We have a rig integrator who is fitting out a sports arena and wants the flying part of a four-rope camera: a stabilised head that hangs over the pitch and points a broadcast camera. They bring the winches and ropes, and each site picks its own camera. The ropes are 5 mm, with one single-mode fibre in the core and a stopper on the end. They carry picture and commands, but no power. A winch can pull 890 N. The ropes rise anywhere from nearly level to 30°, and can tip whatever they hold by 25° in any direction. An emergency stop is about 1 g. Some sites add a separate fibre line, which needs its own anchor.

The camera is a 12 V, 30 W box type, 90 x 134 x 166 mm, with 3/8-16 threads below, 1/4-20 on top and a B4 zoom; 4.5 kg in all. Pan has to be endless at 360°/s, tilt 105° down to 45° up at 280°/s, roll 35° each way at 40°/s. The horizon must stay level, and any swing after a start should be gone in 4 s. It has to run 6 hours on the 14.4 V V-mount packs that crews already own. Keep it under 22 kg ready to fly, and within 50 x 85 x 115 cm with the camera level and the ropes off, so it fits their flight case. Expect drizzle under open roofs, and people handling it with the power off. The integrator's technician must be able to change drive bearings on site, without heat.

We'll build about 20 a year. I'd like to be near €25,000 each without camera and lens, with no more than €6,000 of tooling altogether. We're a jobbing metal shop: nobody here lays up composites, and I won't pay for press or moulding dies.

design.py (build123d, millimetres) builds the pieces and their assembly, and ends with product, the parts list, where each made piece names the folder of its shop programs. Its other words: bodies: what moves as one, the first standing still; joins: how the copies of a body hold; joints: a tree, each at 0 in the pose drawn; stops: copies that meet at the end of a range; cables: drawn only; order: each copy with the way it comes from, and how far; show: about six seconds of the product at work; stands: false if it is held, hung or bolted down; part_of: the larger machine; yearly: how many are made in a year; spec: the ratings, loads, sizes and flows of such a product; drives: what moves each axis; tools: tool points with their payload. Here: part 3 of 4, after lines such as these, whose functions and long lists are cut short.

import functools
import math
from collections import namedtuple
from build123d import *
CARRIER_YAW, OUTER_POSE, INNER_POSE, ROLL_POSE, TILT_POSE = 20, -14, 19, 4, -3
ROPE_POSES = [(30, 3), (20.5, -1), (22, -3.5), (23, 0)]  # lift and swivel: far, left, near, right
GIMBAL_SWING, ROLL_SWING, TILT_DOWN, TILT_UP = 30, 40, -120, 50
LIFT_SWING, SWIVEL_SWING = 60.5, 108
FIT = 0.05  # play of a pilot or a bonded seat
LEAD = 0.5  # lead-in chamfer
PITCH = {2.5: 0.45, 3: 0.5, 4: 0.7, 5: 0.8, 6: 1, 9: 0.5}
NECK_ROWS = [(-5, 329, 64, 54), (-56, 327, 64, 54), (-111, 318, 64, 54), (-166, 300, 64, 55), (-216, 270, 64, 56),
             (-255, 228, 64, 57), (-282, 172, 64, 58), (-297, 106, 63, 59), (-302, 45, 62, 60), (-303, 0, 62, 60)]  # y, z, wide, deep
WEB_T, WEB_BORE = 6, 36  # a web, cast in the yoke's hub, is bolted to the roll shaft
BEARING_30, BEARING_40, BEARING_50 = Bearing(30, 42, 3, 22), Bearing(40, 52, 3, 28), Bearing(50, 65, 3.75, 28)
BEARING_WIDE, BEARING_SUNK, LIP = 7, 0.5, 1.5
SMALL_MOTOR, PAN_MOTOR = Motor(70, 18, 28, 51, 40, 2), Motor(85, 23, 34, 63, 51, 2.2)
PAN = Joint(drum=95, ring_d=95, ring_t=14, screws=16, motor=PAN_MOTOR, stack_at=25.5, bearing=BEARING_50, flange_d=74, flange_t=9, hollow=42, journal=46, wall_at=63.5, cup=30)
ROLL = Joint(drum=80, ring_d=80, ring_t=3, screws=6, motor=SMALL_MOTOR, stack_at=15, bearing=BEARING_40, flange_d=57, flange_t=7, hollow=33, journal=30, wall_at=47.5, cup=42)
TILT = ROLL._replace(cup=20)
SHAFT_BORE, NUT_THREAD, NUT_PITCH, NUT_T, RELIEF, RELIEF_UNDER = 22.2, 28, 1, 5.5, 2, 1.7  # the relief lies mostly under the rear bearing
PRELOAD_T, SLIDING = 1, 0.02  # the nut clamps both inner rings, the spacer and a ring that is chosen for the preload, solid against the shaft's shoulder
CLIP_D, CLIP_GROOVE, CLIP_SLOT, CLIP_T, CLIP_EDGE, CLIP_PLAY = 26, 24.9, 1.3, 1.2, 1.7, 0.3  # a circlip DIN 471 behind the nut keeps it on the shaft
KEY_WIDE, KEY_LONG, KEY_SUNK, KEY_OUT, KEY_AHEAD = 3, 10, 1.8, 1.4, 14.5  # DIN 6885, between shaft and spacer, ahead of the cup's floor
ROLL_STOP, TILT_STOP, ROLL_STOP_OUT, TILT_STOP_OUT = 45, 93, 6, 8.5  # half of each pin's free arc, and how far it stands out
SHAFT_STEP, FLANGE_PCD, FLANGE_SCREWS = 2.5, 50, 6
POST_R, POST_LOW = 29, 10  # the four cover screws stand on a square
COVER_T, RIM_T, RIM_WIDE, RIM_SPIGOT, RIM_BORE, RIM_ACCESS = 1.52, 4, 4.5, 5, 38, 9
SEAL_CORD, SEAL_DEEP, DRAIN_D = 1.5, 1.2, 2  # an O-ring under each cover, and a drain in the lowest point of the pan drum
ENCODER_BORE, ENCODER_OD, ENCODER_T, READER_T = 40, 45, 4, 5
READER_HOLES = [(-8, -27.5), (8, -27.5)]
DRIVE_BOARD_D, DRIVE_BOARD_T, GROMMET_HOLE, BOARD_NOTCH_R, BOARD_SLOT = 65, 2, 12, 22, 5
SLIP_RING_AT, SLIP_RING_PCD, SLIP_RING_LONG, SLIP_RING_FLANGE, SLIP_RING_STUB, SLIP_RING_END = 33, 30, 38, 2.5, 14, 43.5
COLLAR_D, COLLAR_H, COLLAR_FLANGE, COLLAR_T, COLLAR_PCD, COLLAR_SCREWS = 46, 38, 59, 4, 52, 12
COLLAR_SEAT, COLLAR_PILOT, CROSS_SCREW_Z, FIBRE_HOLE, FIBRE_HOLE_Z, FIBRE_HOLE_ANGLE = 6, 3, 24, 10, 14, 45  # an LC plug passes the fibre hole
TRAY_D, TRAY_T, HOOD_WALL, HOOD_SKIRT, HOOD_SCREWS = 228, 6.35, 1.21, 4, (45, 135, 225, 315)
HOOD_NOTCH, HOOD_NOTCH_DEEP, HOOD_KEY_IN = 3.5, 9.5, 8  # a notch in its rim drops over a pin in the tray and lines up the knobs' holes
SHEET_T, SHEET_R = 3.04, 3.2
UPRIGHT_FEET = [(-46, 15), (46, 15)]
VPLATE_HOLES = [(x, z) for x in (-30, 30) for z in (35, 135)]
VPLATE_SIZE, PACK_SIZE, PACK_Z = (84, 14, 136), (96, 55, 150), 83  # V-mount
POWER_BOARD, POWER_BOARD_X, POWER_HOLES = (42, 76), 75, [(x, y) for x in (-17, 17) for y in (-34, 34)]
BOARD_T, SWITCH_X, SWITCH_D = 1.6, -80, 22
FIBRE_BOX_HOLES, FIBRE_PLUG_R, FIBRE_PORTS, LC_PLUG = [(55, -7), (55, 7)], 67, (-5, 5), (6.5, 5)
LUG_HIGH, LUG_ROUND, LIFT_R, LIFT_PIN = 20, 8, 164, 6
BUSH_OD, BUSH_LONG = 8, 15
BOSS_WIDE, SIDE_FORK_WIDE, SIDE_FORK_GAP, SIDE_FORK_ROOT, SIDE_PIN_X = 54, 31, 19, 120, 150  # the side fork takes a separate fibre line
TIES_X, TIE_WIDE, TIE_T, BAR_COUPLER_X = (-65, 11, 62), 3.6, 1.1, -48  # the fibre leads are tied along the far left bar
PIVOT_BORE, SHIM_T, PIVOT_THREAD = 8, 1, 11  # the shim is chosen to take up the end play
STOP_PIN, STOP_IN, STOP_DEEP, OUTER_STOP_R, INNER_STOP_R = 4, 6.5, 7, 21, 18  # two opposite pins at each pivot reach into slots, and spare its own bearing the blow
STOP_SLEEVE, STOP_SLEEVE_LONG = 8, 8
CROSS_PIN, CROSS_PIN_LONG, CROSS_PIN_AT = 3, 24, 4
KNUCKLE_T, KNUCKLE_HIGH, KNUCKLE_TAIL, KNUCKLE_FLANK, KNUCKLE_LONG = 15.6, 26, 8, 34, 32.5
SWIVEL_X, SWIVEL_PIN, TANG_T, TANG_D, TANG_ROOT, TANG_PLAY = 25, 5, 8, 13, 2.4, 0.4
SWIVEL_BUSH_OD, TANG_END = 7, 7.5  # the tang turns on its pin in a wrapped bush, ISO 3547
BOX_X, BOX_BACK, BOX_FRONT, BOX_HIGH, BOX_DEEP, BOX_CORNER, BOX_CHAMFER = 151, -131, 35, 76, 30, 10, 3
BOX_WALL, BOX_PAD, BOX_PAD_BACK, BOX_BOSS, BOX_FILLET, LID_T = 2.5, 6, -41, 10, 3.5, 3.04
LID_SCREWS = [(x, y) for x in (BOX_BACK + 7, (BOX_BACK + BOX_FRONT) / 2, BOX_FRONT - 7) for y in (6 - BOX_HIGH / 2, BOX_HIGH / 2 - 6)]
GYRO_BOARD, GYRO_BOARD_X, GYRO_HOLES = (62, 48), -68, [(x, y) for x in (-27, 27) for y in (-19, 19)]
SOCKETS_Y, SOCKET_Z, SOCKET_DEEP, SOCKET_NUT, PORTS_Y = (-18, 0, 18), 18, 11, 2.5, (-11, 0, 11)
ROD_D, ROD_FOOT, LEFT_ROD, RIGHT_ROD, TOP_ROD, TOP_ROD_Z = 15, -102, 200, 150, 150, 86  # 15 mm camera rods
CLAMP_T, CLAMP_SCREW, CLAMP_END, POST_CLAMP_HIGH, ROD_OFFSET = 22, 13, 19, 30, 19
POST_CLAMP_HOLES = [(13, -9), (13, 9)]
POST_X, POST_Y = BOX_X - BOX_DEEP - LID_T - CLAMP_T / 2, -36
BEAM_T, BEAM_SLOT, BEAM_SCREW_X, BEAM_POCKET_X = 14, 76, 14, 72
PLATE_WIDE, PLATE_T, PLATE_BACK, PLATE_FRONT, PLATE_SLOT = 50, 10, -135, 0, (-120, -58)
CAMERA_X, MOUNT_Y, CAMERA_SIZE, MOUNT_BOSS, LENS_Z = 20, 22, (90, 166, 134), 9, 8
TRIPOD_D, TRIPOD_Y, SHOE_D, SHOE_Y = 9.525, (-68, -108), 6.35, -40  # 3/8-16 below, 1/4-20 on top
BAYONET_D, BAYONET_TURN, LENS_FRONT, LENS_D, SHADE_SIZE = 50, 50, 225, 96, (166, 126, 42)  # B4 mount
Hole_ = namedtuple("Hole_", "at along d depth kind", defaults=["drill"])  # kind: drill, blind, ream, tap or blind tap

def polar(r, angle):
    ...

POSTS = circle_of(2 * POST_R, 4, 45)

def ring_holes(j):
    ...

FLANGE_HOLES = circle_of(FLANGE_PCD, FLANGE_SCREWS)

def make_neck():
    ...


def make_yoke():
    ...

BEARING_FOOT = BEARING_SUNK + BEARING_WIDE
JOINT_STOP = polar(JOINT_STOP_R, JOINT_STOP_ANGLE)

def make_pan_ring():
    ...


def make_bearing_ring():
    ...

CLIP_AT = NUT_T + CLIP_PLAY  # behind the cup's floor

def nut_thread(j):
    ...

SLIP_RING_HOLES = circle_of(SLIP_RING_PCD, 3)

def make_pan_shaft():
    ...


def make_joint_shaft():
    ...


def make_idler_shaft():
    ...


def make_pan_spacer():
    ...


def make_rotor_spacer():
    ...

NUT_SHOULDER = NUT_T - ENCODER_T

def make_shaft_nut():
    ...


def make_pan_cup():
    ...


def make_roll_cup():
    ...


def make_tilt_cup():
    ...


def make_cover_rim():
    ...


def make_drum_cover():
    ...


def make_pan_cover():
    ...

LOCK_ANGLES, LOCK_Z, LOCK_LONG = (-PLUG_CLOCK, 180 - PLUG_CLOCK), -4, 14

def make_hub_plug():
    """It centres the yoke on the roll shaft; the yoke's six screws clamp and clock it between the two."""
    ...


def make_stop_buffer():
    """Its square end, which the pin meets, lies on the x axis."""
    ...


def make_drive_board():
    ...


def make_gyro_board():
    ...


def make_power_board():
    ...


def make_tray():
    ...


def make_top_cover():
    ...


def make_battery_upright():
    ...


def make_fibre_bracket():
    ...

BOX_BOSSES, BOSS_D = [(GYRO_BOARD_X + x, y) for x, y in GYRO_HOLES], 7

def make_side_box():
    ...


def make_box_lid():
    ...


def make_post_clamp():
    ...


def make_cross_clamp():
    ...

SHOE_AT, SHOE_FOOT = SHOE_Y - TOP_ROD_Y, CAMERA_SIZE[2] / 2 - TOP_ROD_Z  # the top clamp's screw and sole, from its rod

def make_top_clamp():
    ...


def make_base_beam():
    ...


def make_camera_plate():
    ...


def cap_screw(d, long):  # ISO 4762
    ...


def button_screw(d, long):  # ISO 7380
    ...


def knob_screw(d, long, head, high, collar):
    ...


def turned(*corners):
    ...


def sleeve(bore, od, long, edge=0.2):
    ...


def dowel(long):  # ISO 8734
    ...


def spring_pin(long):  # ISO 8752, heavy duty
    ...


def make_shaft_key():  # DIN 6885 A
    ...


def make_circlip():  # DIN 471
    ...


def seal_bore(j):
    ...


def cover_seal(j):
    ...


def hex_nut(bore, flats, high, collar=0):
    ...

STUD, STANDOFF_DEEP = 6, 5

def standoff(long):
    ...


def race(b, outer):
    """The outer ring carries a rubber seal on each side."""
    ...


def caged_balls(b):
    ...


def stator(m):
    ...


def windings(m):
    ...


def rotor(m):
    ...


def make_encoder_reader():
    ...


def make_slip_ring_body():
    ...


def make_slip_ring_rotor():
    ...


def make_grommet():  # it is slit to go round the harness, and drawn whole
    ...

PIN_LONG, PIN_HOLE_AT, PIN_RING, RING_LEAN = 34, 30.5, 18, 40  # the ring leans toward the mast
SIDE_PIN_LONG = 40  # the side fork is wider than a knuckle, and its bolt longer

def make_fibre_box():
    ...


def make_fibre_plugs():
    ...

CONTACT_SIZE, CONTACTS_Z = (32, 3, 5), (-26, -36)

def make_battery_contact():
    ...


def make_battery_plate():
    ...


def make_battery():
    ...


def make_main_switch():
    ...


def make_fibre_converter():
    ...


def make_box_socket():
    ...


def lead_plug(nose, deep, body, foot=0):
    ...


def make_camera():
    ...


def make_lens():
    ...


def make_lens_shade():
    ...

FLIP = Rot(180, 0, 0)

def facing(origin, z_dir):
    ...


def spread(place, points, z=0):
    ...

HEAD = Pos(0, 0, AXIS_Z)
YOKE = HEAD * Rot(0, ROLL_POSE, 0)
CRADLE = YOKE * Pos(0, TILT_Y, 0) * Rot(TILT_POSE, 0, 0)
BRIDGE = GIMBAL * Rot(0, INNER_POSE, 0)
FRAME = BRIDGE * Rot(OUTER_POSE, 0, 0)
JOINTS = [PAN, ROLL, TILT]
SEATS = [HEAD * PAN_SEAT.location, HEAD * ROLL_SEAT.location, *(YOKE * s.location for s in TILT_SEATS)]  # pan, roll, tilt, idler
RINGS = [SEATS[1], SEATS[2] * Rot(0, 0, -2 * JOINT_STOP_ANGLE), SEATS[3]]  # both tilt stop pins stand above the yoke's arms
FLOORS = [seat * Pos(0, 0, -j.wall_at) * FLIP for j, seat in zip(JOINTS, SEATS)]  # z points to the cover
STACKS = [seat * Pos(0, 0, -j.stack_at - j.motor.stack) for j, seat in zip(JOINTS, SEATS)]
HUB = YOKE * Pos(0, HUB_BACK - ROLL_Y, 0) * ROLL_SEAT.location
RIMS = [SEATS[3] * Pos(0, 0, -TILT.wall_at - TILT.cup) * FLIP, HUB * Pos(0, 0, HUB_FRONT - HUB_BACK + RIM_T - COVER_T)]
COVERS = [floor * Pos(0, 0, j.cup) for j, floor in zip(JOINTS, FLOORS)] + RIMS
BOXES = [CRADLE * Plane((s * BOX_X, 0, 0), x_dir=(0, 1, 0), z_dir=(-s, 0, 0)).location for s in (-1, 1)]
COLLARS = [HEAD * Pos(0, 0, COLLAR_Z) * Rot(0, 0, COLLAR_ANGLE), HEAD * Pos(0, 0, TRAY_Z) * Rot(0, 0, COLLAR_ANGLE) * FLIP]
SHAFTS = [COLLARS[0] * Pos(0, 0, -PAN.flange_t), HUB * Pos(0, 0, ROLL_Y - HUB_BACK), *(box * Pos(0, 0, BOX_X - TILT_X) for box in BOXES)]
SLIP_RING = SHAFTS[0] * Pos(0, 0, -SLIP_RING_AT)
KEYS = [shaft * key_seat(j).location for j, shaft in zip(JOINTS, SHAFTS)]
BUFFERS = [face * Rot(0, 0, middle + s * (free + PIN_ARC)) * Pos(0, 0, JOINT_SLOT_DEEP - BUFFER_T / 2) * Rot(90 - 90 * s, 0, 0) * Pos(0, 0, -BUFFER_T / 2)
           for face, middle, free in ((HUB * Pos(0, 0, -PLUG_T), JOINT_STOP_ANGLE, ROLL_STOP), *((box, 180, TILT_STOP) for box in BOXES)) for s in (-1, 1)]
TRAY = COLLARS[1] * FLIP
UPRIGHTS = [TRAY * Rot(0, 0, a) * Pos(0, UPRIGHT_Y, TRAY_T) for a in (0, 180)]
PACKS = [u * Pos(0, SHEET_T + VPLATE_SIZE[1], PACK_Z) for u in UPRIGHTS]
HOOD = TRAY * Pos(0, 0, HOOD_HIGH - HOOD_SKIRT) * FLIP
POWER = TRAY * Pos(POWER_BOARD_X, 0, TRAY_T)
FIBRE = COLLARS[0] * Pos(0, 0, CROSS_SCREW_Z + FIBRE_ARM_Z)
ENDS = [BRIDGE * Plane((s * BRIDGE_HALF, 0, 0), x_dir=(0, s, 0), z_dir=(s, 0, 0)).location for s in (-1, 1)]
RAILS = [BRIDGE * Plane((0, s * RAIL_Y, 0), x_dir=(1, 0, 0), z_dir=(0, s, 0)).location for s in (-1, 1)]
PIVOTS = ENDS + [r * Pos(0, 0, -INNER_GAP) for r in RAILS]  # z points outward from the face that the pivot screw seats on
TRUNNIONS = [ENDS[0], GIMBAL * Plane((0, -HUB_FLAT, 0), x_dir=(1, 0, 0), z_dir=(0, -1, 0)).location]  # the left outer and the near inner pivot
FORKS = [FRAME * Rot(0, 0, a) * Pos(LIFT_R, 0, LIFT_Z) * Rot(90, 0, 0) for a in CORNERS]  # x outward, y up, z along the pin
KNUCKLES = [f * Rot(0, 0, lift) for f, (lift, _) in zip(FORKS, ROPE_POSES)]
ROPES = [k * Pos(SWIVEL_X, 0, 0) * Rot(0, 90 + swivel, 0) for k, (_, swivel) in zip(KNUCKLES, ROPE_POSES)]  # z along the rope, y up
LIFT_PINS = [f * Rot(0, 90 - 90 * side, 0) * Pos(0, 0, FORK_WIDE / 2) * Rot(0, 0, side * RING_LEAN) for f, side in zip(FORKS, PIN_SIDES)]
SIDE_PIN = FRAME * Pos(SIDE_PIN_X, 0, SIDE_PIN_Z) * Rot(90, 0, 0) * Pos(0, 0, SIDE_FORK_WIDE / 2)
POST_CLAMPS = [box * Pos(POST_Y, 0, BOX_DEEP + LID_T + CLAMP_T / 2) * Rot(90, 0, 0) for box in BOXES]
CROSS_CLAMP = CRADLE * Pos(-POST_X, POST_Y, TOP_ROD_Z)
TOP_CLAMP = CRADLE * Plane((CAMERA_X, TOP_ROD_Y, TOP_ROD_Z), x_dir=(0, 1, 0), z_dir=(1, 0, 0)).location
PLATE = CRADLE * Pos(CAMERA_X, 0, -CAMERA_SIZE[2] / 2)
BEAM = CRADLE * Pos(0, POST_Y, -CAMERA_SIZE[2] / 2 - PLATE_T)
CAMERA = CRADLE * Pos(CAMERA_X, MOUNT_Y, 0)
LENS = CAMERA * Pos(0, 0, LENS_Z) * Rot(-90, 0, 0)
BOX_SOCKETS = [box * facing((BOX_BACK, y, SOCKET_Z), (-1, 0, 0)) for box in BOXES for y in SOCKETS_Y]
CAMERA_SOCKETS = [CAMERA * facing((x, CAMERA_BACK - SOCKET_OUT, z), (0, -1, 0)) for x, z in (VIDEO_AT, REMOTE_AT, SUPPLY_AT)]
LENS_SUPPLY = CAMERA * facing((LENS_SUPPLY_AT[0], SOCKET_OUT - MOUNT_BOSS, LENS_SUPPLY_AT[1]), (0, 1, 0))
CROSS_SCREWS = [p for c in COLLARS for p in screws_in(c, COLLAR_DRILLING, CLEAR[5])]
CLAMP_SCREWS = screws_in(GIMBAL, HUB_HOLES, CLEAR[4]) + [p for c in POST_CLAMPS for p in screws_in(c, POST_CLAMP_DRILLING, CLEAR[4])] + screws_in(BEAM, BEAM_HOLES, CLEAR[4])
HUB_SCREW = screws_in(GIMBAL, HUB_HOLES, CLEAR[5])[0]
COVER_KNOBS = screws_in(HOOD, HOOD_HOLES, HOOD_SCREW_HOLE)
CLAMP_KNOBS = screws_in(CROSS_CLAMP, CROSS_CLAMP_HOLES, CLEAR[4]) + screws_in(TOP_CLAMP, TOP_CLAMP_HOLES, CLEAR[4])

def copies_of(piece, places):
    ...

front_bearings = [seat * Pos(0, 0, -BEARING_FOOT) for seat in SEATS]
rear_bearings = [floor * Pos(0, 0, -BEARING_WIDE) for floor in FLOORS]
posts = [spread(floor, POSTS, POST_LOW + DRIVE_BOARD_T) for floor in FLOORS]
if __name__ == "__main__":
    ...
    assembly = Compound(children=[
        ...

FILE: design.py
        FIBRE * Pos(COLLAR_D / 2, 0, 0) * make_fibre_bracket(),  # Fibre bracket-1
        FIBRE * make_fibre_box(),  # Fibre box-1
        *copies_of(make_fibre_plugs(), [FIBRE * Pos(FIBRE_PLUG_R, y, 0) for y in FIBRE_PORTS]),  # Fibre plugs
        *copies_of(button_screw(3, 8), [p * FLIP for p in spread(FIBRE, FIBRE_BOX_HOLES, -SHEET_T)]),  # Fibre box screw
        TRAY * make_tray(),  # Tray-1
        TRAY * facing((TRAY_D / 2 - HOOD_KEY_IN, 0, TRAY_T / 2), (1, 0, 0)) * spring_pin(12),  # Cover pin-1
        *copies_of(make_battery_upright(), UPRIGHTS),  # Battery upright
        *copies_of(button_screw(4, 8), [p for u in UPRIGHTS for p in spread(u, UPRIGHT_FEET, SHEET_T)]),  # Upright screw
        *copies_of(make_battery_plate(), PACKS),  # Battery plate
        *copies_of(button_screw(3, 8), [u * facing((x, 0, z), (0, -1, 0)) for u in UPRIGHTS for x, z in VPLATE_HOLES]),  # Battery plate screw
        *copies_of(make_battery_contact(), [pack * Pos(0, 0, z) for pack in PACKS for z in CONTACTS_Z]),  # Battery contact
        *copies_of(make_battery(), PACKS),  # Battery
        POWER * Pos(0, 0, POST_LOW) * make_power_board(),  # Power board-1
        TRAY * Pos(SWITCH_X, 0, 0) * make_main_switch(),  # Main switch-1
        TRAY * Pos(SWITCH_X, 0, TRAY_T) * hex_nut(SWITCH_D, 25, 3),  # Switch nut-1
        HOOD * make_top_cover(),  # Top cover-1
        *copies_of(knob_screw(3, 8, 12, 7.5, 5), COVER_KNOBS),  # Cover knob
        HEAD * make_neck(),  # Neck-1
        YOKE * make_yoke(),  # Yoke-1
        SEATS[0] * make_pan_ring(),  # Pan ring-1
        *copies_of(cap_screw(2.5, 20), spread(SEATS[0], ring_holes(PAN))),  # Pan ring screw
        *copies_of(make_bearing_ring(), RINGS),  # Bearing ring
        RINGS[0] * Pos(*JOINT_STOP, ROLL_STOP_OUT) * FLIP * dowel(14),  # Roll stop pin-1
        *copies_of(dowel(16), [ring * Pos(*JOINT_STOP, TILT_STOP_OUT) * FLIP for ring in RINGS[1:]]),  # Tilt stop pin
        *copies_of(make_stop_buffer(), BUFFERS),  # Stop buffer
        *copies_of(button_screw(2.5, 8), [p for seat in SEATS[1:] for p in spread(seat, ring_holes(ROLL))]),  # Ring screw
        SHAFTS[0] * make_pan_shaft(),  # Pan shaft-1
        *copies_of(make_joint_shaft(), SHAFTS[1:3]),  # Joint shaft
        SHAFTS[3] * make_idler_shaft(),  # Idler shaft-1
        front_bearings[0] * race(BEARING_50, True),  # Pan bearing outer ring-1
        front_bearings[0] * race(BEARING_50, False),  # Pan bearing inner ring-1
        front_bearings[0] * caged_balls(BEARING_50),  # Pan bearing balls-1
        *copies_of(race(BEARING_40, True), front_bearings[1:]),  # Front bearing outer ring
        *copies_of(race(BEARING_40, False), front_bearings[1:]),  # Front bearing inner ring
        *copies_of(caged_balls(BEARING_40), front_bearings[1:]),  # Front bearing balls
        *copies_of(race(BEARING_30, True), rear_bearings),  # Rear bearing outer ring
        *copies_of(race(BEARING_30, False), rear_bearings),  # Rear bearing inner ring
        *copies_of(caged_balls(BEARING_30), rear_bearings),  # Rear bearing balls
        *copies_of(make_shaft_key(), KEYS),  # Shaft key
        SHAFTS[0] * Pos(0, 0, -BEARING_FOOT) * make_pan_spacer(),  # Pan spacer-1
        *copies_of(make_rotor_spacer(), [shaft * Pos(0, 0, -BEARING_FOOT) for shaft in SHAFTS[1:3]]),  # Rotor spacer
        *copies_of(sleeve(BEARING_30.bore + FIT, 34, PRELOAD_T, 0.1), [p * Pos(0, 0, -PRELOAD_T) for p in rear_bearings]),  # Preload ring
        STACKS[0] * stator(PAN_MOTOR),  # Pan stator-1
        STACKS[0] * windings(PAN_MOTOR),  # Pan windings-1
        STACKS[0] * rotor(PAN_MOTOR),  # Pan rotor-1
        *copies_of(stator(SMALL_MOTOR), STACKS[1:]),  # Stator
        *copies_of(windings(SMALL_MOTOR), STACKS[1:]),  # Windings
        *copies_of(rotor(SMALL_MOTOR), STACKS[1:]),  # Rotor
        FLOORS[0] * make_pan_cup(),  # Pan cup-1
        FLOORS[1] * make_roll_cup(),  # Roll cup-1
        FLOORS[2] * make_tilt_cup(),  # Tilt cup-1
        *copies_of(make_shaft_nut(), FLOORS),  # Shaft nut
        *copies_of(make_circlip(), [f * Pos(0, 0, CLIP_AT + FIT) for f in FLOORS]),  # Shaft circlip
        *copies_of(sleeve(ENCODER_BORE, ENCODER_OD, ENCODER_T), [f * Pos(0, 0, NUT_SHOULDER) for f in FLOORS]),  # Encoder ring
        *copies_of(make_encoder_reader(), FLOORS),  # Encoder reader
        *copies_of(button_screw(2.5, 10), [p for f in FLOORS for p in spread(f, READER_HOLES, READER_T)]),  # Reader screw
        *copies_of(standoff(POST_LOW), [p for f in FLOORS for p in spread(f, POSTS)] + spread(POWER, POWER_HOLES)),  # Standoff
        *copies_of(standoff(PAN.cup - POST_LOW - DRIVE_BOARD_T), posts[0]),  # Pan cover post
        *copies_of(standoff(ROLL.cup - POST_LOW - DRIVE_BOARD_T), posts[1]),  # Roll cover post
        *copies_of(standoff(TILT.cup - POST_LOW - DRIVE_BOARD_T), posts[2]),  # Tilt cover post
        *copies_of(make_drive_board(), [f * Pos(0, 0, POST_LOW) for f in FLOORS]),  # Drive board
        FLOORS[1] * Pos(0, 0, POST_LOW + DRIVE_BOARD_T) * make_grommet(),  # Grommet-1
        SLIP_RING * make_slip_ring_body(),  # Slip ring body-1
        SEATS[0] * Pos(0, 0, -SLIP_RING_AT) * make_slip_ring_rotor(),  # Slip ring rotor-1
        *copies_of(button_screw(2.5, 8), spread(SLIP_RING, SLIP_RING_HOLES, SLIP_RING_FLANGE)),  # Slip ring screw
        HUB * make_hub_plug(),  # Hub plug-1
        *copies_of(cap_screw(3, LOCK_LONG), [HUB * facing((*polar(ROLL.flange_d / 2 + LOCK_LONG, a), LOCK_Z), (*polar(1, a), 0)) for a in LOCK_ANGLES]),  # Hub lock screw
        *copies_of(cap_screw(4, 14), spread(HUB, FLANGE_HOLES, WEB_T)),  # Yoke screw
        *copies_of(cap_screw(4, 10), [p for box in BOXES for p in spread(box, FLANGE_HOLES, BOX_PAD)]),  # Flange screw
        *copies_of(make_cover_rim(), RIMS),  # Cover rim
        COVERS[0] * Pos(0, 0, -SEAL_DEEP / 2) * cover_seal(PAN),  # Pan cover seal-1
        *copies_of(cover_seal(ROLL), [c * Pos(0, 0, -SEAL_DEEP / 2) for c in COVERS[1:]]),  # Cover seal
        COVERS[0] * make_pan_cover(),  # Pan cover-1
        *copies_of(make_drum_cover(), COVERS[1:]),  # Drum cover
        *copies_of(button_screw(2.5, 6), [p for c in COVERS for p in spread(c, POSTS, COVER_T)]),  # Cover screw
        *copies_of(make_side_box(), BOXES),  # Side box
        BOXES[0] * Pos(GYRO_BOARD_X, 0, BOX_BOSS) * make_gyro_board(),  # Gyro board-1
        BOXES[1] * Pos(GYRO_BOARD_X, 0, BOX_BOSS) * make_fibre_converter(),  # Fibre converter-1
        *copies_of(button_screw(2.5, 6), [p for box in BOXES for p in spread(box, BOX_BOSSES, BOX_BOSS + BOARD_T)] + spread(POWER, POWER_HOLES, POST_LOW + BOARD_T)),  # Board screw
        *copies_of(make_box_socket(), BOX_SOCKETS),  # Box socket
        *copies_of(hex_nut(9, 11, SOCKET_NUT), [p * Pos(0, 0, -BOX_WALL - SOCKET_NUT) for p in BOX_SOCKETS]),  # Socket nut
        *copies_of(lead_plug(7, 7, 10, 2), BOX_SOCKETS[:1] + BOX_SOCKETS[3:]),  # Box plug
        *copies_of(turned((0, -7), (7, -7, 0.3), (7, 2), (13, 2, LEAD), (13, 12, 1.5), (0, 12)), BOX_SOCKETS[1:3]),  # Socket cap
        *copies_of(make_box_lid(), [box * Pos(0, 0, BOX_DEEP) for box in BOXES]),  # Box lid
        *copies_of(button_screw(3, 10), [p for box in BOXES for p in spread(box, LID_SCREWS, BOX_DEEP + LID_T)]),  # Lid screw
        *copies_of(make_post_clamp(), POST_CLAMPS),  # Post clamp
        *copies_of(button_screw(4, 12), [p * Pos(POST_Y, 0, 0) * FLIP for box in BOXES for p in spread(box, POST_CLAMP_HOLES, BOX_DEEP)]),  # Post clamp screw
        CRADLE * Pos(-POST_X, POST_Y, ROD_FOOT) * sleeve(12, ROD_D, LEFT_ROD, LEAD),  # Long post-1
        CRADLE * Pos(POST_X, POST_Y, ROD_FOOT) * sleeve(12, ROD_D, RIGHT_ROD, LEAD),  # Short post-1
        TOP_CLAMP * Pos(0, 0, CLAMP_T / 2 - TOP_ROD) * sleeve(12, ROD_D, TOP_ROD, LEAD),  # Top rod-1
        CROSS_CLAMP * make_cross_clamp(),  # Cross clamp-1
        TOP_CLAMP * make_top_clamp(),  # Top clamp-1
        *copies_of(cap_screw(4, 20), CLAMP_SCREWS),  # Clamp screw
        *copies_of(knob_screw(4, 20, 16, 9.5, 5), CLAMP_KNOBS),  # Clamp knob
        TOP_CLAMP * facing((SHOE_AT, 0, 0), (0, 1, 0)) * knob_screw(SHOE_D, 26, 18, 22, 15),  # Shoe knob-1
        BEAM * make_base_beam(),  # Base beam-1
        PLATE * make_camera_plate(),  # Camera plate-1
        *copies_of(cap_screw(5, 22), [BEAM * Pos(CAMERA_X + s * BEAM_SCREW_X, 0, -BEAM_T) * FLIP for s in (-1, 1)]),  # Beam screw
        *copies_of(knob_screw(TRIPOD_D, 13, 17, 4.5, 0.5), [PLATE * Pos(0, y, -PLATE_T / 2) * FLIP for y in TRIPOD_Y]),  # Camera screw
        CAMERA * make_camera(),  # Camera-1
        LENS * make_lens(),  # Lens-1
        LENS * Pos(0, 0, LENS_FRONT) * make_lens_shade(),  # Lens shade-1
        *copies_of(lead_plug(8, 8, 14), CAMERA_SOCKETS[:2]),  # Camera plug
        CAMERA_SOCKETS[2] * lead_plug(16, 8, 19),  # Supply plug-1
        LENS_SUPPLY * lead_plug(8, 8, 14),  # Lens plug-1
    ])


# ---------------------------------------------------------------- product

def named(name, first, last=None):
    return [f"{name}-{n}" for n in range(first, (last or first) + 1)]


def batch(name, k, size):
    """The k-th set of so many copies, counted from 0."""
    return named(name, k * size + 1, (k + 1) * size)


def spot(place, point=(0, 0, 0)):
    return [round(c, 3) for c in (place * Pos(*point)).position]


def heading(place, way=(0, 0, 1)):
    return [round(c, 6) for c in ((place * Pos(*way)).position - place.position).normalized()]


XP, XN, YP, YN, ZP, ZN = (1, 0, 0), (-1, 0, 0), (0, 1, 0), (0, -1, 0), (0, 0, 1), (0, 0, -1)
AL_6061, AL_7075, AL_5052 = "aluminium 6061-T6", "aluminium 7075-T6", "aluminium 5052-H32"
BRIGHT, BLACK, GRAPHITE, BLACK_PLASTIC, STAINLESS, BLACKENED = "aluminium", "black anodised", "#3d3f44 paint", "black plastic", "stainless steel", "blackened steel"


def thread(male, d, a, b, pitch=None):
    return {"male": male, "d": d, "pitch": pitch or PITCH[d], "from": [0, 0, a], "to": [0, 0, b]}


def tapped(holes, pitch):
    return [{"male": False, "d": h.d, "pitch": pitch, "from": list(h.at), "to": list(Vector(h.at) + Vector(h.along) * h.depth)} for h in holes]


def made(material, finish, *names, **more):
    return {name: {"folder": name.lower().replace(" ", "_"), "material": material, "finish": finish, **more} for name in names}


def unit(name, material, finish, grams, *threads):
    return {"bought": name, "material": material, "finish": finish, "grams": grams, **({"threads": list(threads)} if threads else {})}


def screw(name, finish=STAINLESS):
    return {"bought": name, "finish": finish}


def thin_bearing(title, b, load, grams):
    name = f"sealed thin section ball bearing 68{b.bore // 5:02} 2RS, {b.bore} x {b.od} x {BEARING_WIDE}, radial, {load} kN"
    return {f"{title} outer ring": unit(name, "bearing steel", "ground steel", grams[0]), f"{title} inner ring": unit(name, "bearing steel", "ground steel", grams[1]),
            f"{title} balls": unit(name, "steel balls in a brass cage", "brass", grams[2])}


def torque_motor(titles, m, rating, grams):
    name = f"frameless torque motor {m.od} x {m.stack}, bore {m.bore}, {rating}"
    return {title: unit(name, material, finish, g) for title, g, material, finish in
            zip(titles, grams, ("laminated silicon steel", "copper, potted", "steel ring with neodymium magnets"), ("steel", "copper", "nickel"))}


def brass_standoff(long):
    return unit(f"male-female hexagon standoff M2.5 x {long} + {STUD}, 5 across flats, brass", "brass", "brass", round(0.185 * long, 1),
                thread(True, 2.5, 0, -STUD), thread(False, 2.5, long, long - STANDOFF_DEEP))


def thumb_screw(d, long, grams):
    return unit(f"knurled thumb screw M{d} x {long}, DIN 464, with locking patch", "steel", BLACKENED, grams, thread(True, d, 0, -long))


def stop_pin(long):
    return unit(f"hardened dowel pin {STOP_PIN} m6 x {long}, steel, ISO 8734", "hardened steel", "ground steel", round(0.098 * long, 1))


def slotted_pin(long):
    return {**unit(f"slotted spring pin ISO 8752 {CROSS_PIN} x {long}, heavy duty, 6.32 kN", "spring steel", "steel", round(0.033 * long, 1)), "flexible": True}


def o_ring(j):
    return {"bought": f"ORING {seal_bore(j)}x{SEAL_CORD}", "material": "rubber EPDM", "finish": "black rubber"}


def camera_rod(long, finish):
    return unit(f"camera support rod 15 x {long}, aluminium tube", "aluminium", finish, round(0.172 * long))


PIVOT_BEARING, INNER_PIVOT_BEARING = "flanged ball bearing F688 2RS, 8 x 16 x 5", "flanged ball bearing F608 2RS, 8 x 22 x 7"

SLIP_RING_NAME = "slip ring 22 mm with two-channel single-mode fibre rotary joint, drive tongue and flying leads, 8 ways of 10 A, 48 V"
V_PLATE_NAME = "high-load V-mount battery plate with latch and contacts, 25 A"
DAMPER_NAME = "two-way rotary vane damper 24 x 20 with flange and hollow rotor, 8 N m s/rad, relief at 12 N m, 110 degrees"
ENCODER_NAME = "magnetic encoder ring and reader 45, bore 40, absolute 19 bit, SSI, 3.3 V"

PIECES = {
    **made("aluminium A356", GRAPHITE, "Neck", "Yoke"),
    **made(AL_7075, BLACK, "Carrier frame", "Rope knuckle", "Rope socket", "Bridge end", "Bridge rail", "Gimbal hub"),
    **made(AL_7075, BRIGHT, "Pan shaft", threads=[nut_thread(PAN)]),
    **made(AL_7075, BRIGHT, "Joint shaft", threads=[nut_thread(ROLL)]),
    **made(AL_7075, BRIGHT, "Shaft nut", threads=[thread(False, NUT_THREAD, 0, NUT_T, NUT_PITCH)]),
    **made(AL_7075, BRIGHT, "Idler shaft"),
    **made(AL_6061, BRIGHT, "Mast", "Pan ring", "Bearing ring", "Pan spacer", "Rotor spacer", "Pan cup", "Roll cup", "Tilt cup", "Hub plug", "Cover rim"),
    **made(AL_6061, BLACK, "Mast collar", "Tray", "Side box", "Post clamp", "Cross clamp", "Top clamp", "Base beam", "Camera plate"),
    **made(AL_5052, BLACK, "Fibre bracket", "Battery upright", "Box lid", "Pan cover", "Drum cover"),
    **made("aluminium 3003-H14", BLACK, "Top cover"),
    **made("FR4", "green", "Drive board", "Gyro board", "Power board"),
    **made(AL_7075, BLACK, "Trunnion end"),
    **made("alloy steel 42CrMo4", "zinc steel", "Trunnion"),
    **made("rubber NBR", "black rubber", "Stop buffer"),
    **made("alloy steel 42CrMo4", "zinc steel", "Inner trunnion"),
    **torque_motor(("Pan stator", "Pan windings", "Pan rotor"), PAN_MOTOR, "2.4 N m at 3.35 A, with a slow winding of 2.8 ohm to order", (290.6, 170, 191)),
    **torque_motor(("Stator", "Windings", "Rotor"), SMALL_MOTOR, "1.25 N m at 2.8 A, with a slow winding of 2.8 ohm to order", (160.6, 110, 112.5)),
    **thin_bearing("Pan bearing", BEARING_50, 6.1, (25.8, 20.7, 5.5)),
    **thin_bearing("Front bearing", BEARING_40, 3.4, (16.2, 13.3, 3.5)),
    **thin_bearing("Rear bearing", BEARING_30, 2.9, (13, 10.2, 2.8)),
    "Encoder ring": unit(ENCODER_NAME, "steel", BLACKENED, 10),
    "Encoder reader": unit(ENCODER_NAME, "potted board", BLACK_PLASTIC, 2),
    "Slip ring body": unit(SLIP_RING_NAME, "aluminium", BRIGHT, 55),
    "Slip ring rotor": unit(SLIP_RING_NAME, "stainless steel", STAINLESS, 20),
    "Shaft key": unit(f"parallel key DIN6885 A {KEY_WIDE} x {KEY_WIDE} x {KEY_LONG}, steel C45", "steel C45", "steel", 0.66),
    "Preload ring": unit("precision shim ring 30 x 34 x 1, steel, in steps of 0.02", "steel", "ground steel", 1.6),
    "Shaft circlip": {**unit(f"shaft circlip DIN 471 {CLIP_D} x {CLIP_T}, groove {CLIP_GROOVE} x {CLIP_SLOT}", "spring steel", BLACKENED, 1.96), "flexible": True},
    "Pan cover seal": o_ring(PAN),
    "Cover seal": o_ring(ROLL),
    "Damper case": unit(DAMPER_NAME, "steel, filled with silicone oil", BLACKENED, 46),
    "Damper rotor": unit(DAMPER_NAME, "steel", "steel", 15),
    "Trunnion pin": slotted_pin(CROSS_PIN_LONG),
    "Cover pin": slotted_pin(12),
    "Stop sleeve": unit(f"polyurethane buffer sleeve {STOP_PIN} x {STOP_SLEEVE} x {STOP_SLEEVE_LONG}, 95 Shore A", "polyurethane rubber", "black rubber", 0.36),
    "Pivot outer ring": unit(PIVOT_BEARING, "bearing steel", "ground steel", 3.4),
    "Pivot inner ring": unit(PIVOT_BEARING, "bearing steel", "ground steel", 1.4),
    "Inner pivot outer ring": unit(INNER_PIVOT_BEARING, "bearing steel", "ground steel", 9.5),
    "Inner pivot inner ring": unit(INNER_PIVOT_BEARING, "bearing steel", "ground steel", 3.5),
    "Pivot shim": unit("shim ring 8 x 11 x 1, steel", "steel", "steel", 0.4),
    "Pivot screw": unit("shoulder screw 8 x 6, M6 x 11, 12.9, with locking patch", "alloy steel 12.9", BLACKENED, 9, thread(True, 6, 0, -PIVOT_THREAD)),
    "Inner pivot screw": unit("shoulder screw 8 x 8, M6 x 11, 12.9, with locking patch", "alloy steel 12.9", BLACKENED, 10, thread(True, 6, 0, -PIVOT_THREAD)),
    "Outer stop pin": stop_pin(16),
    "Inner stop pin": stop_pin(16),
    "Roll stop pin": stop_pin(14),
    "Tilt stop pin": stop_pin(16),
    "Lift pin": unit(f"clevis pin {LIFT_PIN} x {PIN_LONG} with head and 2 mm cross hole, stainless A4-70", "stainless steel", STAINLESS, 8.7),
    "Side pin": unit(f"knurled bolt M5 x {SIDE_PIN_LONG} with plain shank, head 16 x 9, 10.9", "alloy steel", BLACKENED, 15.8, thread(True, 5, -SIDE_FORK_WIDE + 1, -SIDE_PIN_LONG)),
    "Knuckle bush": unit(f"wrapped composite bush {LIFT_PIN} x {BUSH_OD} x {BUSH_LONG}", "mild steel strip with sintered bronze and PTFE lining", "tin-plated steel", 2.5),
    "Swivel bush": unit(f"wrapped composite bush {SWIVEL_PIN} x {SWIVEL_BUSH_OD} x {TANG_T}", "mild steel strip with sintered bronze and PTFE lining", "tin-plated steel", 1.1),
    "Pin ring": unit("safety ring 18, wire 1.3, stainless", "stainless spring steel", STAINLESS, 0.7),
    "Swivel pin": unit("knurled bolt M5 x 35 with plain shank, head 16 x 9, 10.9", "alloy steel", BLACKENED, 15, thread(True, 5, -KNUCKLE_HIGH + 1, -35)),
    "Swivel nut": screw("ISO7040 M5"),
    "Rope": unit("aramid rope 5 mm with single-mode fibre core and end stopper, 14 kN", "aramid cord", "dark grey", 6),
    "Rope strap": unit("rubber twin sleeve 5 + 6 x 22", "rubber", "black rubber", 2),
    "Fibre coupler": unit("in-line fibre coupler ST, single mode, with boot", "brass", "#c9a227 plastic", 8),
    "Fibre breakout": unit("potted fibre breakout sleeve for a 5 mm rope, with ST pigtail", "PA6", "light grey plastic", 0.6),
    "Cable tie": {**unit(f"cable tie {TIE_WIDE} x 140, nylon, 180 N", "PA6", BLACK_PLASTIC, 0.4), "flexible": True},
    "Fibre box": unit("passive fibre multiplexer, four rope fibres to two LC ports", "aluminium", BLACK, 45,
                      *tapped([Hole_((x, y, 0), ZP, 3, 8) for x, y in FIBRE_BOX_HOLES], PITCH[3])),
    "Fibre plugs": unit("simplex fibre plug LC, single mode", "PBT", "#2a74c9 plastic", 1.2),
    "Fibre converter": unit("fibre converter for video and control with camera supply, 24 to 34 V in, 12 V 5 A out", "aluminium", BRIGHT, 110),
    "Battery": unit("high-load V-mount lithium-ion battery 14.4 V 230 Wh, 25 A, with protection and thermistor", "lithium-ion cells in PC", BLACK_PLASTIC, 1400),
    "Battery plate": unit(V_PLATE_NAME, "PA6-GF30", BLACK_PLASTIC, 150,
                          *tapped([Hole_((x, -VPLATE_SIZE[1], z - PACK_Z), YP, 3, 7) for x, z in VPLATE_HOLES], PITCH[3])),
    "Battery contact": unit(V_PLATE_NAME, "brass", "brass", 4),
    "Main switch": unit("latching stop switch 22 mm, red button, 30 A 48 V DC", "stainless steel", "#c0281e plastic", 35, thread(True, SWITCH_D, 0, 16, 1)),
    "Switch nut": unit("panel nut M22 x 1", "brass", "nickel", 4, thread(False, SWITCH_D, 0, 3, 1)),
    "Cover knob": thumb_screw(3, 8, 4),
    "Clamp knob": thumb_screw(4, 20, 9),
    "Standoff": brass_standoff(POST_LOW),
    "Pan cover post": brass_standoff(PAN.cup - POST_LOW - DRIVE_BOARD_T),
    "Roll cover post": brass_standoff(ROLL.cup - POST_LOW - DRIVE_BOARD_T),
    "Tilt cover post": brass_standoff(TILT.cup - POST_LOW - DRIVE_BOARD_T),
    "Grommet": {**unit("rubber grommet for a 12 mm hole, 12 x 8, 2 mm panel", "rubber", "black rubber", 0.95), "flexible": True},
    "Fibre bush": unit("slit rubber cable bush for a 10 mm hole, 10 mm wall", "rubber", "black rubber", 0.9),
    "Mast bush": unit("open rubber cable bush for a 30 mm hole, bore 24", "rubber", "black rubber", 3.6),
    "Box socket": unit("push-pull panel socket M9 x 0.5, keyed, 5 A", "brass", "nickel", 5, thread(True, 9, 0, -SOCKET_DEEP)),
    "Socket nut": unit("panel nut M9 x 0.5", "brass", "nickel", 0.8, thread(False, 9, 0, SOCKET_NUT)),
    "Box plug": unit("push-pull cable plug 7 mm, keyed, 5 A", "brass", "nickel", 9),
    "Socket cap": unit("dust cap for a push-pull socket 7 mm", "rubber", "black rubber", 2),
    "Camera plug": unit("bayonet cable plug 8 mm, BNC size", "brass", "nickel", 12),
    "Supply plug": unit("XLR cable plug, four pins, 10 A", "zinc", BLACKENED, 25),
    "Lens plug": unit("round cable plug of a B4 lens, 12 pins, keyed", "brass", "nickel", 12),
    "Long post": camera_rod(LEFT_ROD, BLACK),
    "Short post": camera_rod(RIGHT_ROD, BLACK),
    "Top rod": camera_rod(TOP_ROD, BRIGHT),
    "Shoe knob": unit("knurled camera screw 1/4-20 x 26, with collar", "aluminium and steel", BLACK, 14, thread(True, SHOE_D, -14, -26, 1.27)),
    "Camera screw": unit("camera screw 3/8-16 x 13, flat head", "stainless steel", STAINLESS, 14, thread(True, TRIPOD_D, -3, -13, 1.588)),
    "Camera": unit("2/3-inch broadcast box camera, B4 mount with breech-lock clamp ring, 12 V 30 W", "magnesium case with electronics", "#2b2c30 paint", 2300,
                   *tapped([Hole_((0, y - MOUNT_Y, -CAMERA_SIZE[2] / 2), ZP, TRIPOD_D, 10) for y in TRIPOD_Y], 1.588),
                   *tapped([Hole_((0, SHOE_Y - MOUNT_Y, CAMERA_SIZE[2] / 2), ZN, SHOE_D, 8)], 1.27)),
    "Lens": unit("B4 broadcast zoom lens with servo zoom, focus and iris, 12 V", "aluminium and glass", "#1d1d20 paint", 1600),
    "Lens shade": unit("rectangular lens shade with clamp ring, 96 mm", "ABS", BLACK_PLASTIC, 110),
    **{name: screw(f"ISO7380 {size}") for size, names in {
        "M2.5x6": ("Cover screw", "Board screw"), "M2.5x8": ("Ring screw", "Slip ring screw"), "M2.5x10": ("Reader screw",), "M3x8": ("Fibre box screw", "Battery plate screw", "Damper screw"),
        "M4x8": ("Upright screw",), "M4x12": ("Post clamp screw",)}.items() for name in names},
    **{name: screw(f"ISO7380 {size}", BLACKENED) for name, size in (("Lid screw", "M3x10"), ("Rail screw", "M4x16"), ("Mast screw", "M5x10"), ("Bracket screw", "M5x12"), ("Hub screw", "M5x12"))},
    **{name: screw(f"ISO4762 {size}") for name, size in (("Pan ring screw", "M2.5x20"), ("Tray screw", "M3x10"), ("Collar screw", "M3x10"), ("Hub lock screw", f"M3x{LOCK_LONG}"), ("Flange screw", "M4x10"),
                                                           ("Yoke screw", "M4x14"))},
    "Clamp screw": screw("ISO4762 M4x20", BLACKENED),
    "Beam screw": screw("ISO4762 M5x22", BLACKENED),
}


def bearing_parts(title, n):
    return [f"{title} {part}-{n}" for part in ("outer ring", "balls", "inner ring")]


Drive = namedtuple("Drive", "housing cup stator windings rotor ring ring_screws shaft spacer front posts cover seal")
DRIVES = [
    Drive("Neck-1", "Pan cup-1", "Pan stator-1", "Pan windings-1", "Pan rotor-1", "Pan ring-1", named("Pan ring screw", 1, PAN.screws), "Pan shaft-1", "Pan spacer-1",
          bearing_parts("Pan bearing", 1), named("Pan cover post", 1, 4), "Pan cover-1", "Pan cover seal-1"),
    Drive("Neck-1", "Roll cup-1", "Stator-1", "Windings-1", "Rotor-1", "Bearing ring-1", batch("Ring screw", 0, ROLL.screws), "Joint shaft-1", "Rotor spacer-1",
          bearing_parts("Front bearing", 1), named("Roll cover post", 1, 4), "Drum cover-1", "Cover seal-1"),
    Drive("Yoke-1", "Tilt cup-1", "Stator-2", "Windings-2", "Rotor-2", "Bearing ring-2", batch("Ring screw", 1, TILT.screws), "Joint shaft-2", "Rotor spacer-2",
          bearing_parts("Front bearing", 2), named("Tilt cover post", 1, 4), "Drum cover-2", "Cover seal-2")]
IDLER = bearing_parts("Front bearing", 3)


def housed(k):
    """The copies of a direct drive that go with its drum."""
    d = DRIVES[k]
    return [d.cup, d.stator, d.windings, d.ring, *d.ring_screws, *d.front[:2], *bearing_parts("Rear bearing", k + 1)[:2], f"Encoder reader-{k + 1}", *batch("Reader screw", k, 2),
            *batch("Standoff", k, 4), f"Drive board-{k + 1}", *d.posts, d.cover, d.seal, *batch("Cover screw", k, 4)]


def shafted(k):
    """The copies of a direct drive that go with its shaft."""
    d = DRIVES[k]
    return [d.shaft, d.spacer, d.rotor, d.front[2], *(f"{name}-{k + 1}" for name in ("Shaft key", "Preload ring", "Rear bearing inner ring", "Shaft nut", "Shaft circlip", "Encoder ring"))]


def all_of(**counts):
    return [copy for name, count in counts.items() for copy in named(name.replace("_", " "), 1, count)]


PIVOT_TITLES, TRUNNION_COPIES = ("Pivot", "Inner pivot"), ("Trunnion-1", "Inner trunnion-1")  # of the outer and the inner gimbal axis


def pivot_core(k):
    """What turns in the two bearings of a gimbal axis, and with them."""
    return [*named(f"{PIVOT_TITLES[k]} inner ring", 1, 2), *batch("Pivot shim", k, 2), f"{PIVOT_TITLES[k]} screw-1", TRUNNION_COPIES[k], f"Trunnion pin-{k + 1}", f"Damper rotor-{k + 1}"]


def pivot_seat(k):
    """What stands still round a gimbal axis."""
    return [*named(f"{PIVOT_TITLES[k]} outer ring", 1, 2), *named(("Outer stop pin", "Inner stop pin")[k], 1, 4), *batch("Stop sleeve", k, 4), f"Damper case-{k + 1}", *batch("Damper screw", k, 4)]


SIDES = ("far", "left", "near", "right")
BODIES = {
    "frame": [*all_of(Carrier_frame=1, Lift_pin=4, Side_pin=1, Pin_ring=4, Cable_tie=len(TIES_X)), "Swivel nut-5", "Fibre coupler-5", *pivot_seat(0)],
    "bridge": [*all_of(Trunnion_end=1, Bridge_end=1, Bridge_rail=2, Rail_screw=8), *pivot_core(0), *pivot_seat(1)],
    "mast": [*all_of(Gimbal_hub=1, Hub_screw=1, Clamp_screw=2, Mast=1, Mast_collar=2, Bracket_screw=1, Mast_screw=7, Collar_screw=COLLAR_SCREWS, Tray_screw=COLLAR_SCREWS, Fibre_bracket=1, Fibre_box=1,
                     Fibre_plugs=2, Fibre_bush=1, Mast_bush=1, Battery_contact=4, Fibre_box_screw=2, Tray=1, Battery_upright=2, Upright_screw=4, Battery_plate=2, Battery_plate_screw=8, Battery=2, Power_board=1, Main_switch=1,
                     Switch_nut=1, Top_cover=1, Cover_pin=1, Cover_knob=4, Slip_ring_body=1, Slip_ring_screw=3), *batch("Standoff", 3, 4), *batch("Board screw", 2, 4), *pivot_core(1), *shafted(0)],
    "neck": [*all_of(Neck=1, Roll_stop_pin=1, Grommet=1, Slip_ring_rotor=1), *housed(0), *housed(1)],
    "yoke": [*all_of(Yoke=1, Hub_plug=1, Stop_buffer=2, Hub_lock_screw=2, Yoke_screw=FLANGE_SCREWS, Cover_rim=2, Tilt_stop_pin=2), *shafted(1), *housed(2), "Bearing ring-3", *batch("Ring screw", 2, TILT.screws),
             *IDLER[:2], *named("Drum cover", 3, 4), *named("Cover seal", 3, 4), *named("Cover screw", 13, 20)],
    "cradle": [*all_of(Idler_shaft=1, Side_box=2, Flange_screw=2 * FLANGE_SCREWS, Gyro_board=1, Fibre_converter=1, Board_screw=8, Box_socket=6, Socket_nut=6, Box_plug=4, Socket_cap=2, Box_lid=2, Lid_screw=12,
                       Post_clamp=2, Post_clamp_screw=4, Long_post=1, Short_post=1, Top_rod=1, Cross_clamp=1, Top_clamp=1, Clamp_knob=3, Shoe_knob=1, Base_beam=1, Camera_plate=1, Beam_screw=2,
                       Camera_screw=2, Camera=1, Lens=1, Lens_shade=1, Camera_plug=2, Supply_plug=1, Lens_plug=1),
               *named("Stop buffer", 3, 6), *named("Clamp screw", 3, 6), *shafted(2), IDLER[2]],
    **{f"{side} knuckle": [f"{name}-{n}" for name in ("Rope knuckle", "Knuckle bush", "Swivel pin", "Swivel nut")] for n, side in enumerate(SIDES, 1)},
    **{f"{side} rope": [f"{name}-{n}" for name in ("Rope socket", "Swivel bush", "Rope", "Rope strap", "Fibre coupler", "Fibre breakout")] for n, side in enumerate(SIDES, 1)},
}

# The shaft nuts, and screws without a locking patch or nut, are set with medium thread locker, which is not listed
# The side boxes' lids, and the post clamps on them, are bedded in neutral silicone, which is not listed either
JOINS = [
    # The thin bearings are a light push fit, H7 and h6, held against their shoulders by the preload
    *(join for n, d in enumerate(DRIVES, 1) for join in (
        [d.cup, d.housing, "glue"], [d.stator, d.housing, "glue"], [d.rotor, d.spacer, "glue"], [f"Encoder ring-{n}", f"Shaft nut-{n}", "glue"], [d.front[0], d.ring, "press"],
        [d.front[2], d.shaft, "press"], [f"Rear bearing outer ring-{n}", d.cup, "press"])),
    *([pin, f"Bearing ring-{n}", "glue"] for n, pin in enumerate(all_of(Roll_stop_pin=1, Tilt_stop_pin=2), 1)),
    *([buffer, seat, "glue"] for k, seat in enumerate(all_of(Hub_plug=1, Side_box=2)) for buffer in batch("Stop buffer", k, 2)),
    [IDLER[0], "Bearing ring-3", "press"],
    *([copy, "Yoke-1", "glue"] for copy in all_of(Cover_rim=2)),
    *(join for n in (1, 2) for join in (
        [f"Pivot outer ring-{n}", "Carrier frame-1", "press"], [f"Inner pivot outer ring-{n}", f"Bridge rail-{n}", "press"], [f"Battery-{n}", f"Battery plate-{n}", "snap"],
        [f"Socket cap-{n}", f"Box socket-{n + 1}", "press"], [f"Camera plug-{n}", "Camera-1", "press"], [f"Fibre plugs-{n}", "Fibre box-1", "press"])),
    ["Trunnion pin-1", "Trunnion end-1", "press"], ["Trunnion pin-2", "Gimbal hub-1", "press"], ["Cover pin-1", "Tray-1", "press"],
    *(join for n in range(1, 5) for join in (
        [f"Outer stop pin-{n}", "Carrier frame-1", "press"], [f"Inner stop pin-{n}", f"Bridge rail-{(n + 1) // 2}", "press"],
        [f"Stop sleeve-{n}", f"Outer stop pin-{n}", "press"], [f"Stop sleeve-{n + 4}", f"Inner stop pin-{n}", "press"],
        [f"Knuckle bush-{n}", f"Rope knuckle-{n}", "press"], [f"Swivel bush-{n}", f"Rope socket-{n}", "press"], [f"Rope-{n}", f"Rope socket-{n}", "glue"],
        [f"Rope strap-{n}", f"Rope-{n}", "press"], [f"Fibre coupler-{n}", f"Rope strap-{n}", "press"], [f"Fibre breakout-{n}", f"Rope-{n}", "glue"])),
    *([tie, "Carrier frame-1", "tie"] for tie in all_of(Cable_tie=len(TIES_X))),
    *([f"Box plug-{n}", f"Box socket-{socket}", "press"] for n, socket in enumerate((1, 4, 5, 6), 1)),
    ["Supply plug-1", "Camera-1", "press"], ["Lens plug-1", "Camera-1", "press"], ["Fibre bush-1", "Mast collar-1", "press"], ["Mast bush-1", "Mast collar-2", "press"], ["Gimbal hub-1", "Mast-1", "clamp"],
    ["Post clamp-1", "Long post-1", "clamp"], ["Post clamp-2", "Short post-1", "clamp"], ["Base beam-1", "Long post-1", "clamp"], ["Base beam-1", "Short post-1", "clamp"],
    ["Cross clamp-1", "Long post-1", "clamp"], ["Cross clamp-1", "Top rod-1", "clamp"], ["Top clamp-1", "Top rod-1", "clamp"],
    ["Lens-1", "Camera-1", "clamp"], ["Lens shade-1", "Lens-1", "clamp"],
]


def hinge(name, on, moves, place, axis, low=None, high=None, pose=0, **more):
    return {"name": name, "type": "hinge", "on": on, "moves": moves, "at": spot(place), "axis": heading(place, axis), **({} if low is None else {"range": [low - pose, high - pose]}), **more}


FREE_JOINTS = [  # the ropes' pull and the head's weight set these; each with the two copies that stop it
    (hinge("gimbal outer", "frame", "bridge", FRAME, XN, -GIMBAL_SWING, GIMBAL_SWING, OUTER_POSE, holds_by="load"), ["Bridge end-1", "Stop sleeve-3"]),
    (hinge("gimbal inner", "bridge", "mast", BRIDGE, YN, -GIMBAL_SWING, GIMBAL_SWING, INNER_POSE, holds_by="load"), ["Gimbal hub-1", "Stop sleeve-5"]),
    *(pair for n, (side, pin, rope, (lift, swivel)) in enumerate(zip(SIDES, FORKS, ROPES, ROPE_POSES), 1) for pair in (
        (hinge(f"{side} lift", "frame", f"{side} knuckle", pin, ZP, -LIFT_SWING, LIFT_SWING, lift, holds_by="load"), [f"Rope knuckle-{n}", "Carrier frame-1"]),
        (hinge(f"{side} swivel", f"{side} knuckle", f"{side} rope", rope, YP, -SWIVEL_SWING, SWIVEL_SWING, swivel, holds_by="load"), [f"Rope socket-{n}", f"Rope knuckle-{n}"])))]
# The ranges of roll and tilt are the controller's; their buffered stops lie beyond, at -45 and 45 and at -123 and 63 degrees
DRIVEN_JOINTS = [hinge("pan", "mast", "neck", SEATS[0], ZP), hinge("roll", "neck", "yoke", HEAD, YP, -ROLL_SWING, ROLL_SWING, ROLL_POSE),
                 hinge("tilt", "yoke", "cradle", CRADLE, XP, TILT_DOWN, TILT_UP, TILT_POSE)]


# Order of assembly; the leads are drawn through mast, neck and yoke once these are joined, before the boards go in, and have no step of their own

def put(copies, place=None, way=ZP, travel=30):
    step = {"put": [copies] if isinstance(copies, str) else copies}
    return step if place is None else {**step, "from": heading(place, way), "travel": travel}


def each(copies, places, travel=30):
    return [put(copy, place, ZP, travel) for copy, place in zip(copies, places)]


def group(name, steps, *coming):
    return [{"group": name, "steps": steps}, put(f"@{name}", *coming)]


def drive_steps(k):
    d, seat, floor, n = DRIVES[k], SEATS[k], FLOORS[k], k + 1
    slip_ring = [put(["Slip ring body-1", "Slip ring rotor-1"], seat, ZP, 100), put(named("Slip ring screw", 1, 3), seat, ZP, 60)] if k == 0 else []
    shaft = [put(d.shaft), put(d.front, seat, ZN, 85), put(d.ring, seat, ZN, 85), put(f"Shaft key-{n}", KEYS[k], ZP, 10),
             *group(f"rotor {n}", [put(d.spacer), put(d.rotor, seat, ZN, 40)], seat, ZN, 75), put(f"Preload ring-{n}", seat, ZN)]
    return [put(d.cup, floor, ZP, 60), put([d.stator, d.windings], seat, ZP, 60), *group(f"shaft {n}", shaft, seat, ZP, 85),
            put(d.ring_screws, seat), put(bearing_parts("Rear bearing", n), floor, ZP, 55), put(f"Shaft nut-{n}", floor, ZP, 50), put(f"Shaft circlip-{n}", floor, ZP, 50),
            put(f"Encoder ring-{n}", floor, ZP, 50), put(f"Encoder reader-{n}", floor, ZP, 50), put(batch("Reader screw", k, 2), floor, ZP, 55), *slip_ring, put(batch("Standoff", k, 4), floor, ZP, 55)]


def board_steps(k):
    d, floor, board = DRIVES[k], FLOORS[k], f"Drive board-{k + 1}"
    return [*(group("roll board", [put(board), put("Grommet-1", floor)], floor, ZP, 45) if JOINTS[k] is ROLL else [put(board, floor)]),
            put(d.posts, floor, ZP, 45), put(d.seal, floor), put(d.cover, floor), put(batch("Cover screw", k, 4), floor)]


def cover_steps(k):
    return [put(f"Cover seal-{k + 3}", RIMS[k]), put(f"Drum cover-{k + 3}", RIMS[k]), put(batch("Cover screw", k + 3, 4), RIMS[k])]


def box_steps(k):
    box, n = BOXES[k], k + 1
    return [*group(f"box {n}", [put(f"Side box-{n}"), put(batch("Stop buffer", n, 2), box, ZN), put(batch("Box socket", k, 3), box, XN), put(batch("Socket nut", k, 3), box, XP, 15),
                                put(("Gyro board-1", "Fibre converter-1")[k], box), put(batch("Board screw", k, 4), box)], box, ZP, 20),
            put(batch("Flange screw", k, FLANGE_SCREWS), box, ZP, 45),
            *group(f"lid {n}", [put(f"Box lid-{n}"), put(f"Post clamp-{n}", box), put(batch("Post clamp screw", k, 2), box, ZN)], box), put(batch("Lid screw", k, 6), box)]


def rope_steps(k):
    n, rope = k + 1, ROPES[k]
    end = [put(f"Rope socket-{n}"), put(f"Swivel bush-{n}", rope, YP), {"put": [f"Rope-{n}"], "in_place": "threaded"},
           put(f"Rope strap-{n}", rope, ZP, 100), put(f"Fibre coupler-{n}", rope, ZP, 40), put(f"Fibre breakout-{n}", rope, ZP, 40)]
    return [*group(f"knuckle {n}", [put(f"Rope knuckle-{n}"), put(f"Knuckle bush-{n}", KNUCKLES[k])], KNUCKLES[k], XP),
            put(f"Lift pin-{n}", LIFT_PINS[k], ZP, 45), {"put": [f"Pin ring-{n}"], "in_place": "threaded"},
            *group(f"rope end {n}", end, rope), put(f"Swivel pin-{n}", KNUCKLES[k], YN, 45), put(f"Swivel nut-{n}", KNUCKLES[k], YP, 15)]


def pivot_steps(k):
    """Trunnion and damper on one side of a gimbal axis, and the shoulder screw on the other."""
    n, trunnion = k + 1, TRUNNIONS[k]
    return [put(TRUNNION_COPIES[k], trunnion, ZP, 45), put(f"Trunnion pin-{n}", trunnion, YN, 40), put(f"{PIVOT_TITLES[k]} screw-1", PIVOTS[2 * k + 1], ZP, 60),
            put([f"Damper case-{n}", f"Damper rotor-{n}"], trunnion), put(batch("Damper screw", k, 4), trunnion)]


YOKE_STEPS = [put("Yoke-1"), *each(named("Cover rim", 1, 2), RIMS), *drive_steps(2),
              *group("idler ring", [put("Bearing ring-3"), put(IDLER, SEATS[3])], SEATS[3]), put(batch("Ring screw", 2, TILT.screws), SEATS[3]),
              put("Idler shaft-1", SEATS[3]), *each(named("Tilt stop pin", 1, 2), RINGS[1:])]
BRIDGE_STEPS = [put("Gimbal hub-1"),
                *(step for k, rail in enumerate(RAILS) for step in (
                    put(f"Pivot shim-{k + 3}", rail),
                    *group(f"rail {k + 1}", [put(f"Bridge rail-{k + 1}"), put([f"Inner pivot {ring} ring-{k + 1}" for ring in ("outer", "inner")], rail, ZN), put(batch("Inner stop pin", k, 2), rail),
                                             put(batch("Stop sleeve", k + 2, 2), rail, ZN)], rail))),
                *pivot_steps(1), *each(["Trunnion end-1", "Bridge end-1"], ENDS), *(put(batch("Rail screw", k, 4), rail) for k, rail in enumerate(RAILS)),
                *(put(batch("Stop sleeve", k, 2), end) for k, end in enumerate(ENDS))]
CARRIER_STEPS = [put("Carrier frame-1"), *(put([f"Pivot outer ring-{n}", f"Pivot inner ring-{n}"], end, ZN) for n, end in enumerate(ENDS, 1)),
                 *group("bridge", BRIDGE_STEPS, FRAME, ZP, 70), put(named("Pivot shim", 1, 2), FRAME), *(put(batch("Outer stop pin", k, 2), end, ZP, 45) for k, end in enumerate(ENDS)), *pivot_steps(0)]
TOP_STEPS = [put("Tray-1"), put("Cover pin-1", TRAY, XP), put("Mast collar-2", TRAY, ZN), put(named("Tray screw", 1, COLLAR_SCREWS), TRAY, ZN, 50), put("Main switch-1", TRAY, ZN, 45), put("Switch nut-1", TRAY, ZP, 45),
             put("Mast bush-1", TRAY), put(batch("Standoff", 3, 4), TRAY), put("Power board-1", TRAY), put(batch("Board screw", 2, 4), TRAY),
             *(step for k, upright in enumerate(UPRIGHTS) for step in (
                 *group(f"upright {k + 1}", [put(f"Battery upright-{k + 1}"), put([f"Battery plate-{k + 1}", *batch("Battery contact", k, 2)], upright, YP), put(batch("Battery plate screw", k, 4), upright, YN)], upright),
                 put(batch("Upright screw", k, 2), upright, ZP, 160)))]
CAMERA_STEPS = [put("Camera-1"), put("Camera plate-1", CRADLE, ZN), put(named("Camera screw", 1, 2), CRADLE, ZN)]
ORDER = [
    put("Neck-1"), *drive_steps(0), *drive_steps(1), put("Roll stop pin-1", RINGS[0]),
    *group("plug", [put("Hub plug-1"), put(named("Stop buffer", 1, 2), HUB, ZN)], HUB), *(put(f"Hub lock screw-{n}", HUB, (*polar(1, angle), 0)) for n, angle in enumerate(LOCK_ANGLES, 1)),
    *group("yoke", YOKE_STEPS, HUB), put(named("Yoke screw", 1, FLANGE_SCREWS), HUB, ZP, 70),
    put("Mast collar-1", HEAD), put(named("Collar screw", 1, COLLAR_SCREWS), HEAD, ZP, 50), put("Mast-1", HEAD, ZP, 45),
    put("Fibre bracket-1", FIBRE, XP), put("Bracket screw-1", FIBRE, XP), *each(named("Mast screw", 1, 3), CROSS_SCREWS[1:4]),
    put("Fibre box-1", FIBRE), put(named("Fibre box screw", 1, 2), FIBRE, ZN, 12), put(named("Fibre plugs", 1, 2), FIBRE, ZN, 10),
    put("Fibre bush-1", COLLARS[0], (*polar(1, FIBRE_HOLE_ANGLE), 0)),
    *(step for k in range(3) for step in board_steps(k)), *cover_steps(0), *cover_steps(1),
    *group("carrier", CARRIER_STEPS, HEAD, ZP, 330), put("Hub screw-1", HUB_SCREW, ZP, 20), *each(named("Clamp screw", 1, 2), CLAMP_SCREWS[:2], 22),
    *group("top", TOP_STEPS, HEAD, ZP, 50), *each(named("Mast screw", 4, 7), CROSS_SCREWS[4:]), put(named("Battery", 1, 2), HEAD, ZP, 160),
    put("Top cover-1", HEAD, ZP, 200), *each(named("Cover knob", 1, 4), COVER_KNOBS),
    *box_steps(0), *box_steps(1), put(["Long post-1", "Short post-1"], CRADLE, ZN, 150), *each(named("Clamp screw", 3, 4), CLAMP_SCREWS[2:4]),
    put("Base beam-1", CRADLE, ZN, 40), *each(named("Clamp screw", 5, 6), CLAMP_SCREWS[4:]),
    *group("camera", CAMERA_STEPS, CRADLE, ZP, 60), put(named("Beam screw", 1, 2), CRADLE, ZN), put("Cross clamp-1", CRADLE), put("Top clamp-1", CRADLE), put("Top rod-1", CRADLE, XP, 160),
    put("Shoe knob-1", CRADLE), *each(named("Clamp knob", 1, 3), CLAMP_KNOBS), {**put("Lens-1", LENS), "turn": {"at": spot(LENS), "axis": heading(LENS), "angle": -BAYONET_TURN}}, put("Lens shade-1", LENS),
    put(all_of(Box_plug=4, Socket_cap=2, Camera_plug=2, Supply_plug=1), CRADLE, YN, 15), put("Lens plug-1", LENS_SUPPLY, ZP, 15),
    *(step for k in range(4) for step in rope_steps(k)), put("Fibre coupler-5", FRAME), {"put": all_of(Cable_tie=len(TIES_X)), "in_place": "tied"},
    put("Side pin-1", SIDE_PIN, ZP, 45), put("Swivel nut-5", SIDE_PIN, ZN, 15),
]


# Cables

def via(body, place, *points):
    return [[body, spot(place, point), heading(place, way)] for point, way in points]


def cable(d, finish, *ways):
    return {"d": d, "finish": finish, "through": [point for way in ways for point in way]}


def centre_line(points):
    """The inner points of a line, each with the line's direction there."""
    return [(b, tuple(Vector(c) - Vector(a))) for a, b, c in zip(points, points[1:], points[2:])]


def backward(*ways):
    """The same way, from its other end."""
    return [[body, point, [-c for c in direction]] for way in ways for body, point, direction in way][::-1]


def down_the_neck(y):
    """From the pan cup's notch to the roll cup's; y as in both cups."""
    return (via("neck", FLOORS[0], ((45, y, 5), (1, 0, -0.6)), ((85, 1.5 * y, -10), (1, 0, -0.1))) + via("neck", HEAD, *centre_line([(-1.5 * y, *row[:2]) for row in NECK_ROWS[1:-1]]))
            + via("neck", FLOORS[1], ((50, y, 13), (-1, 0, 0.3))))
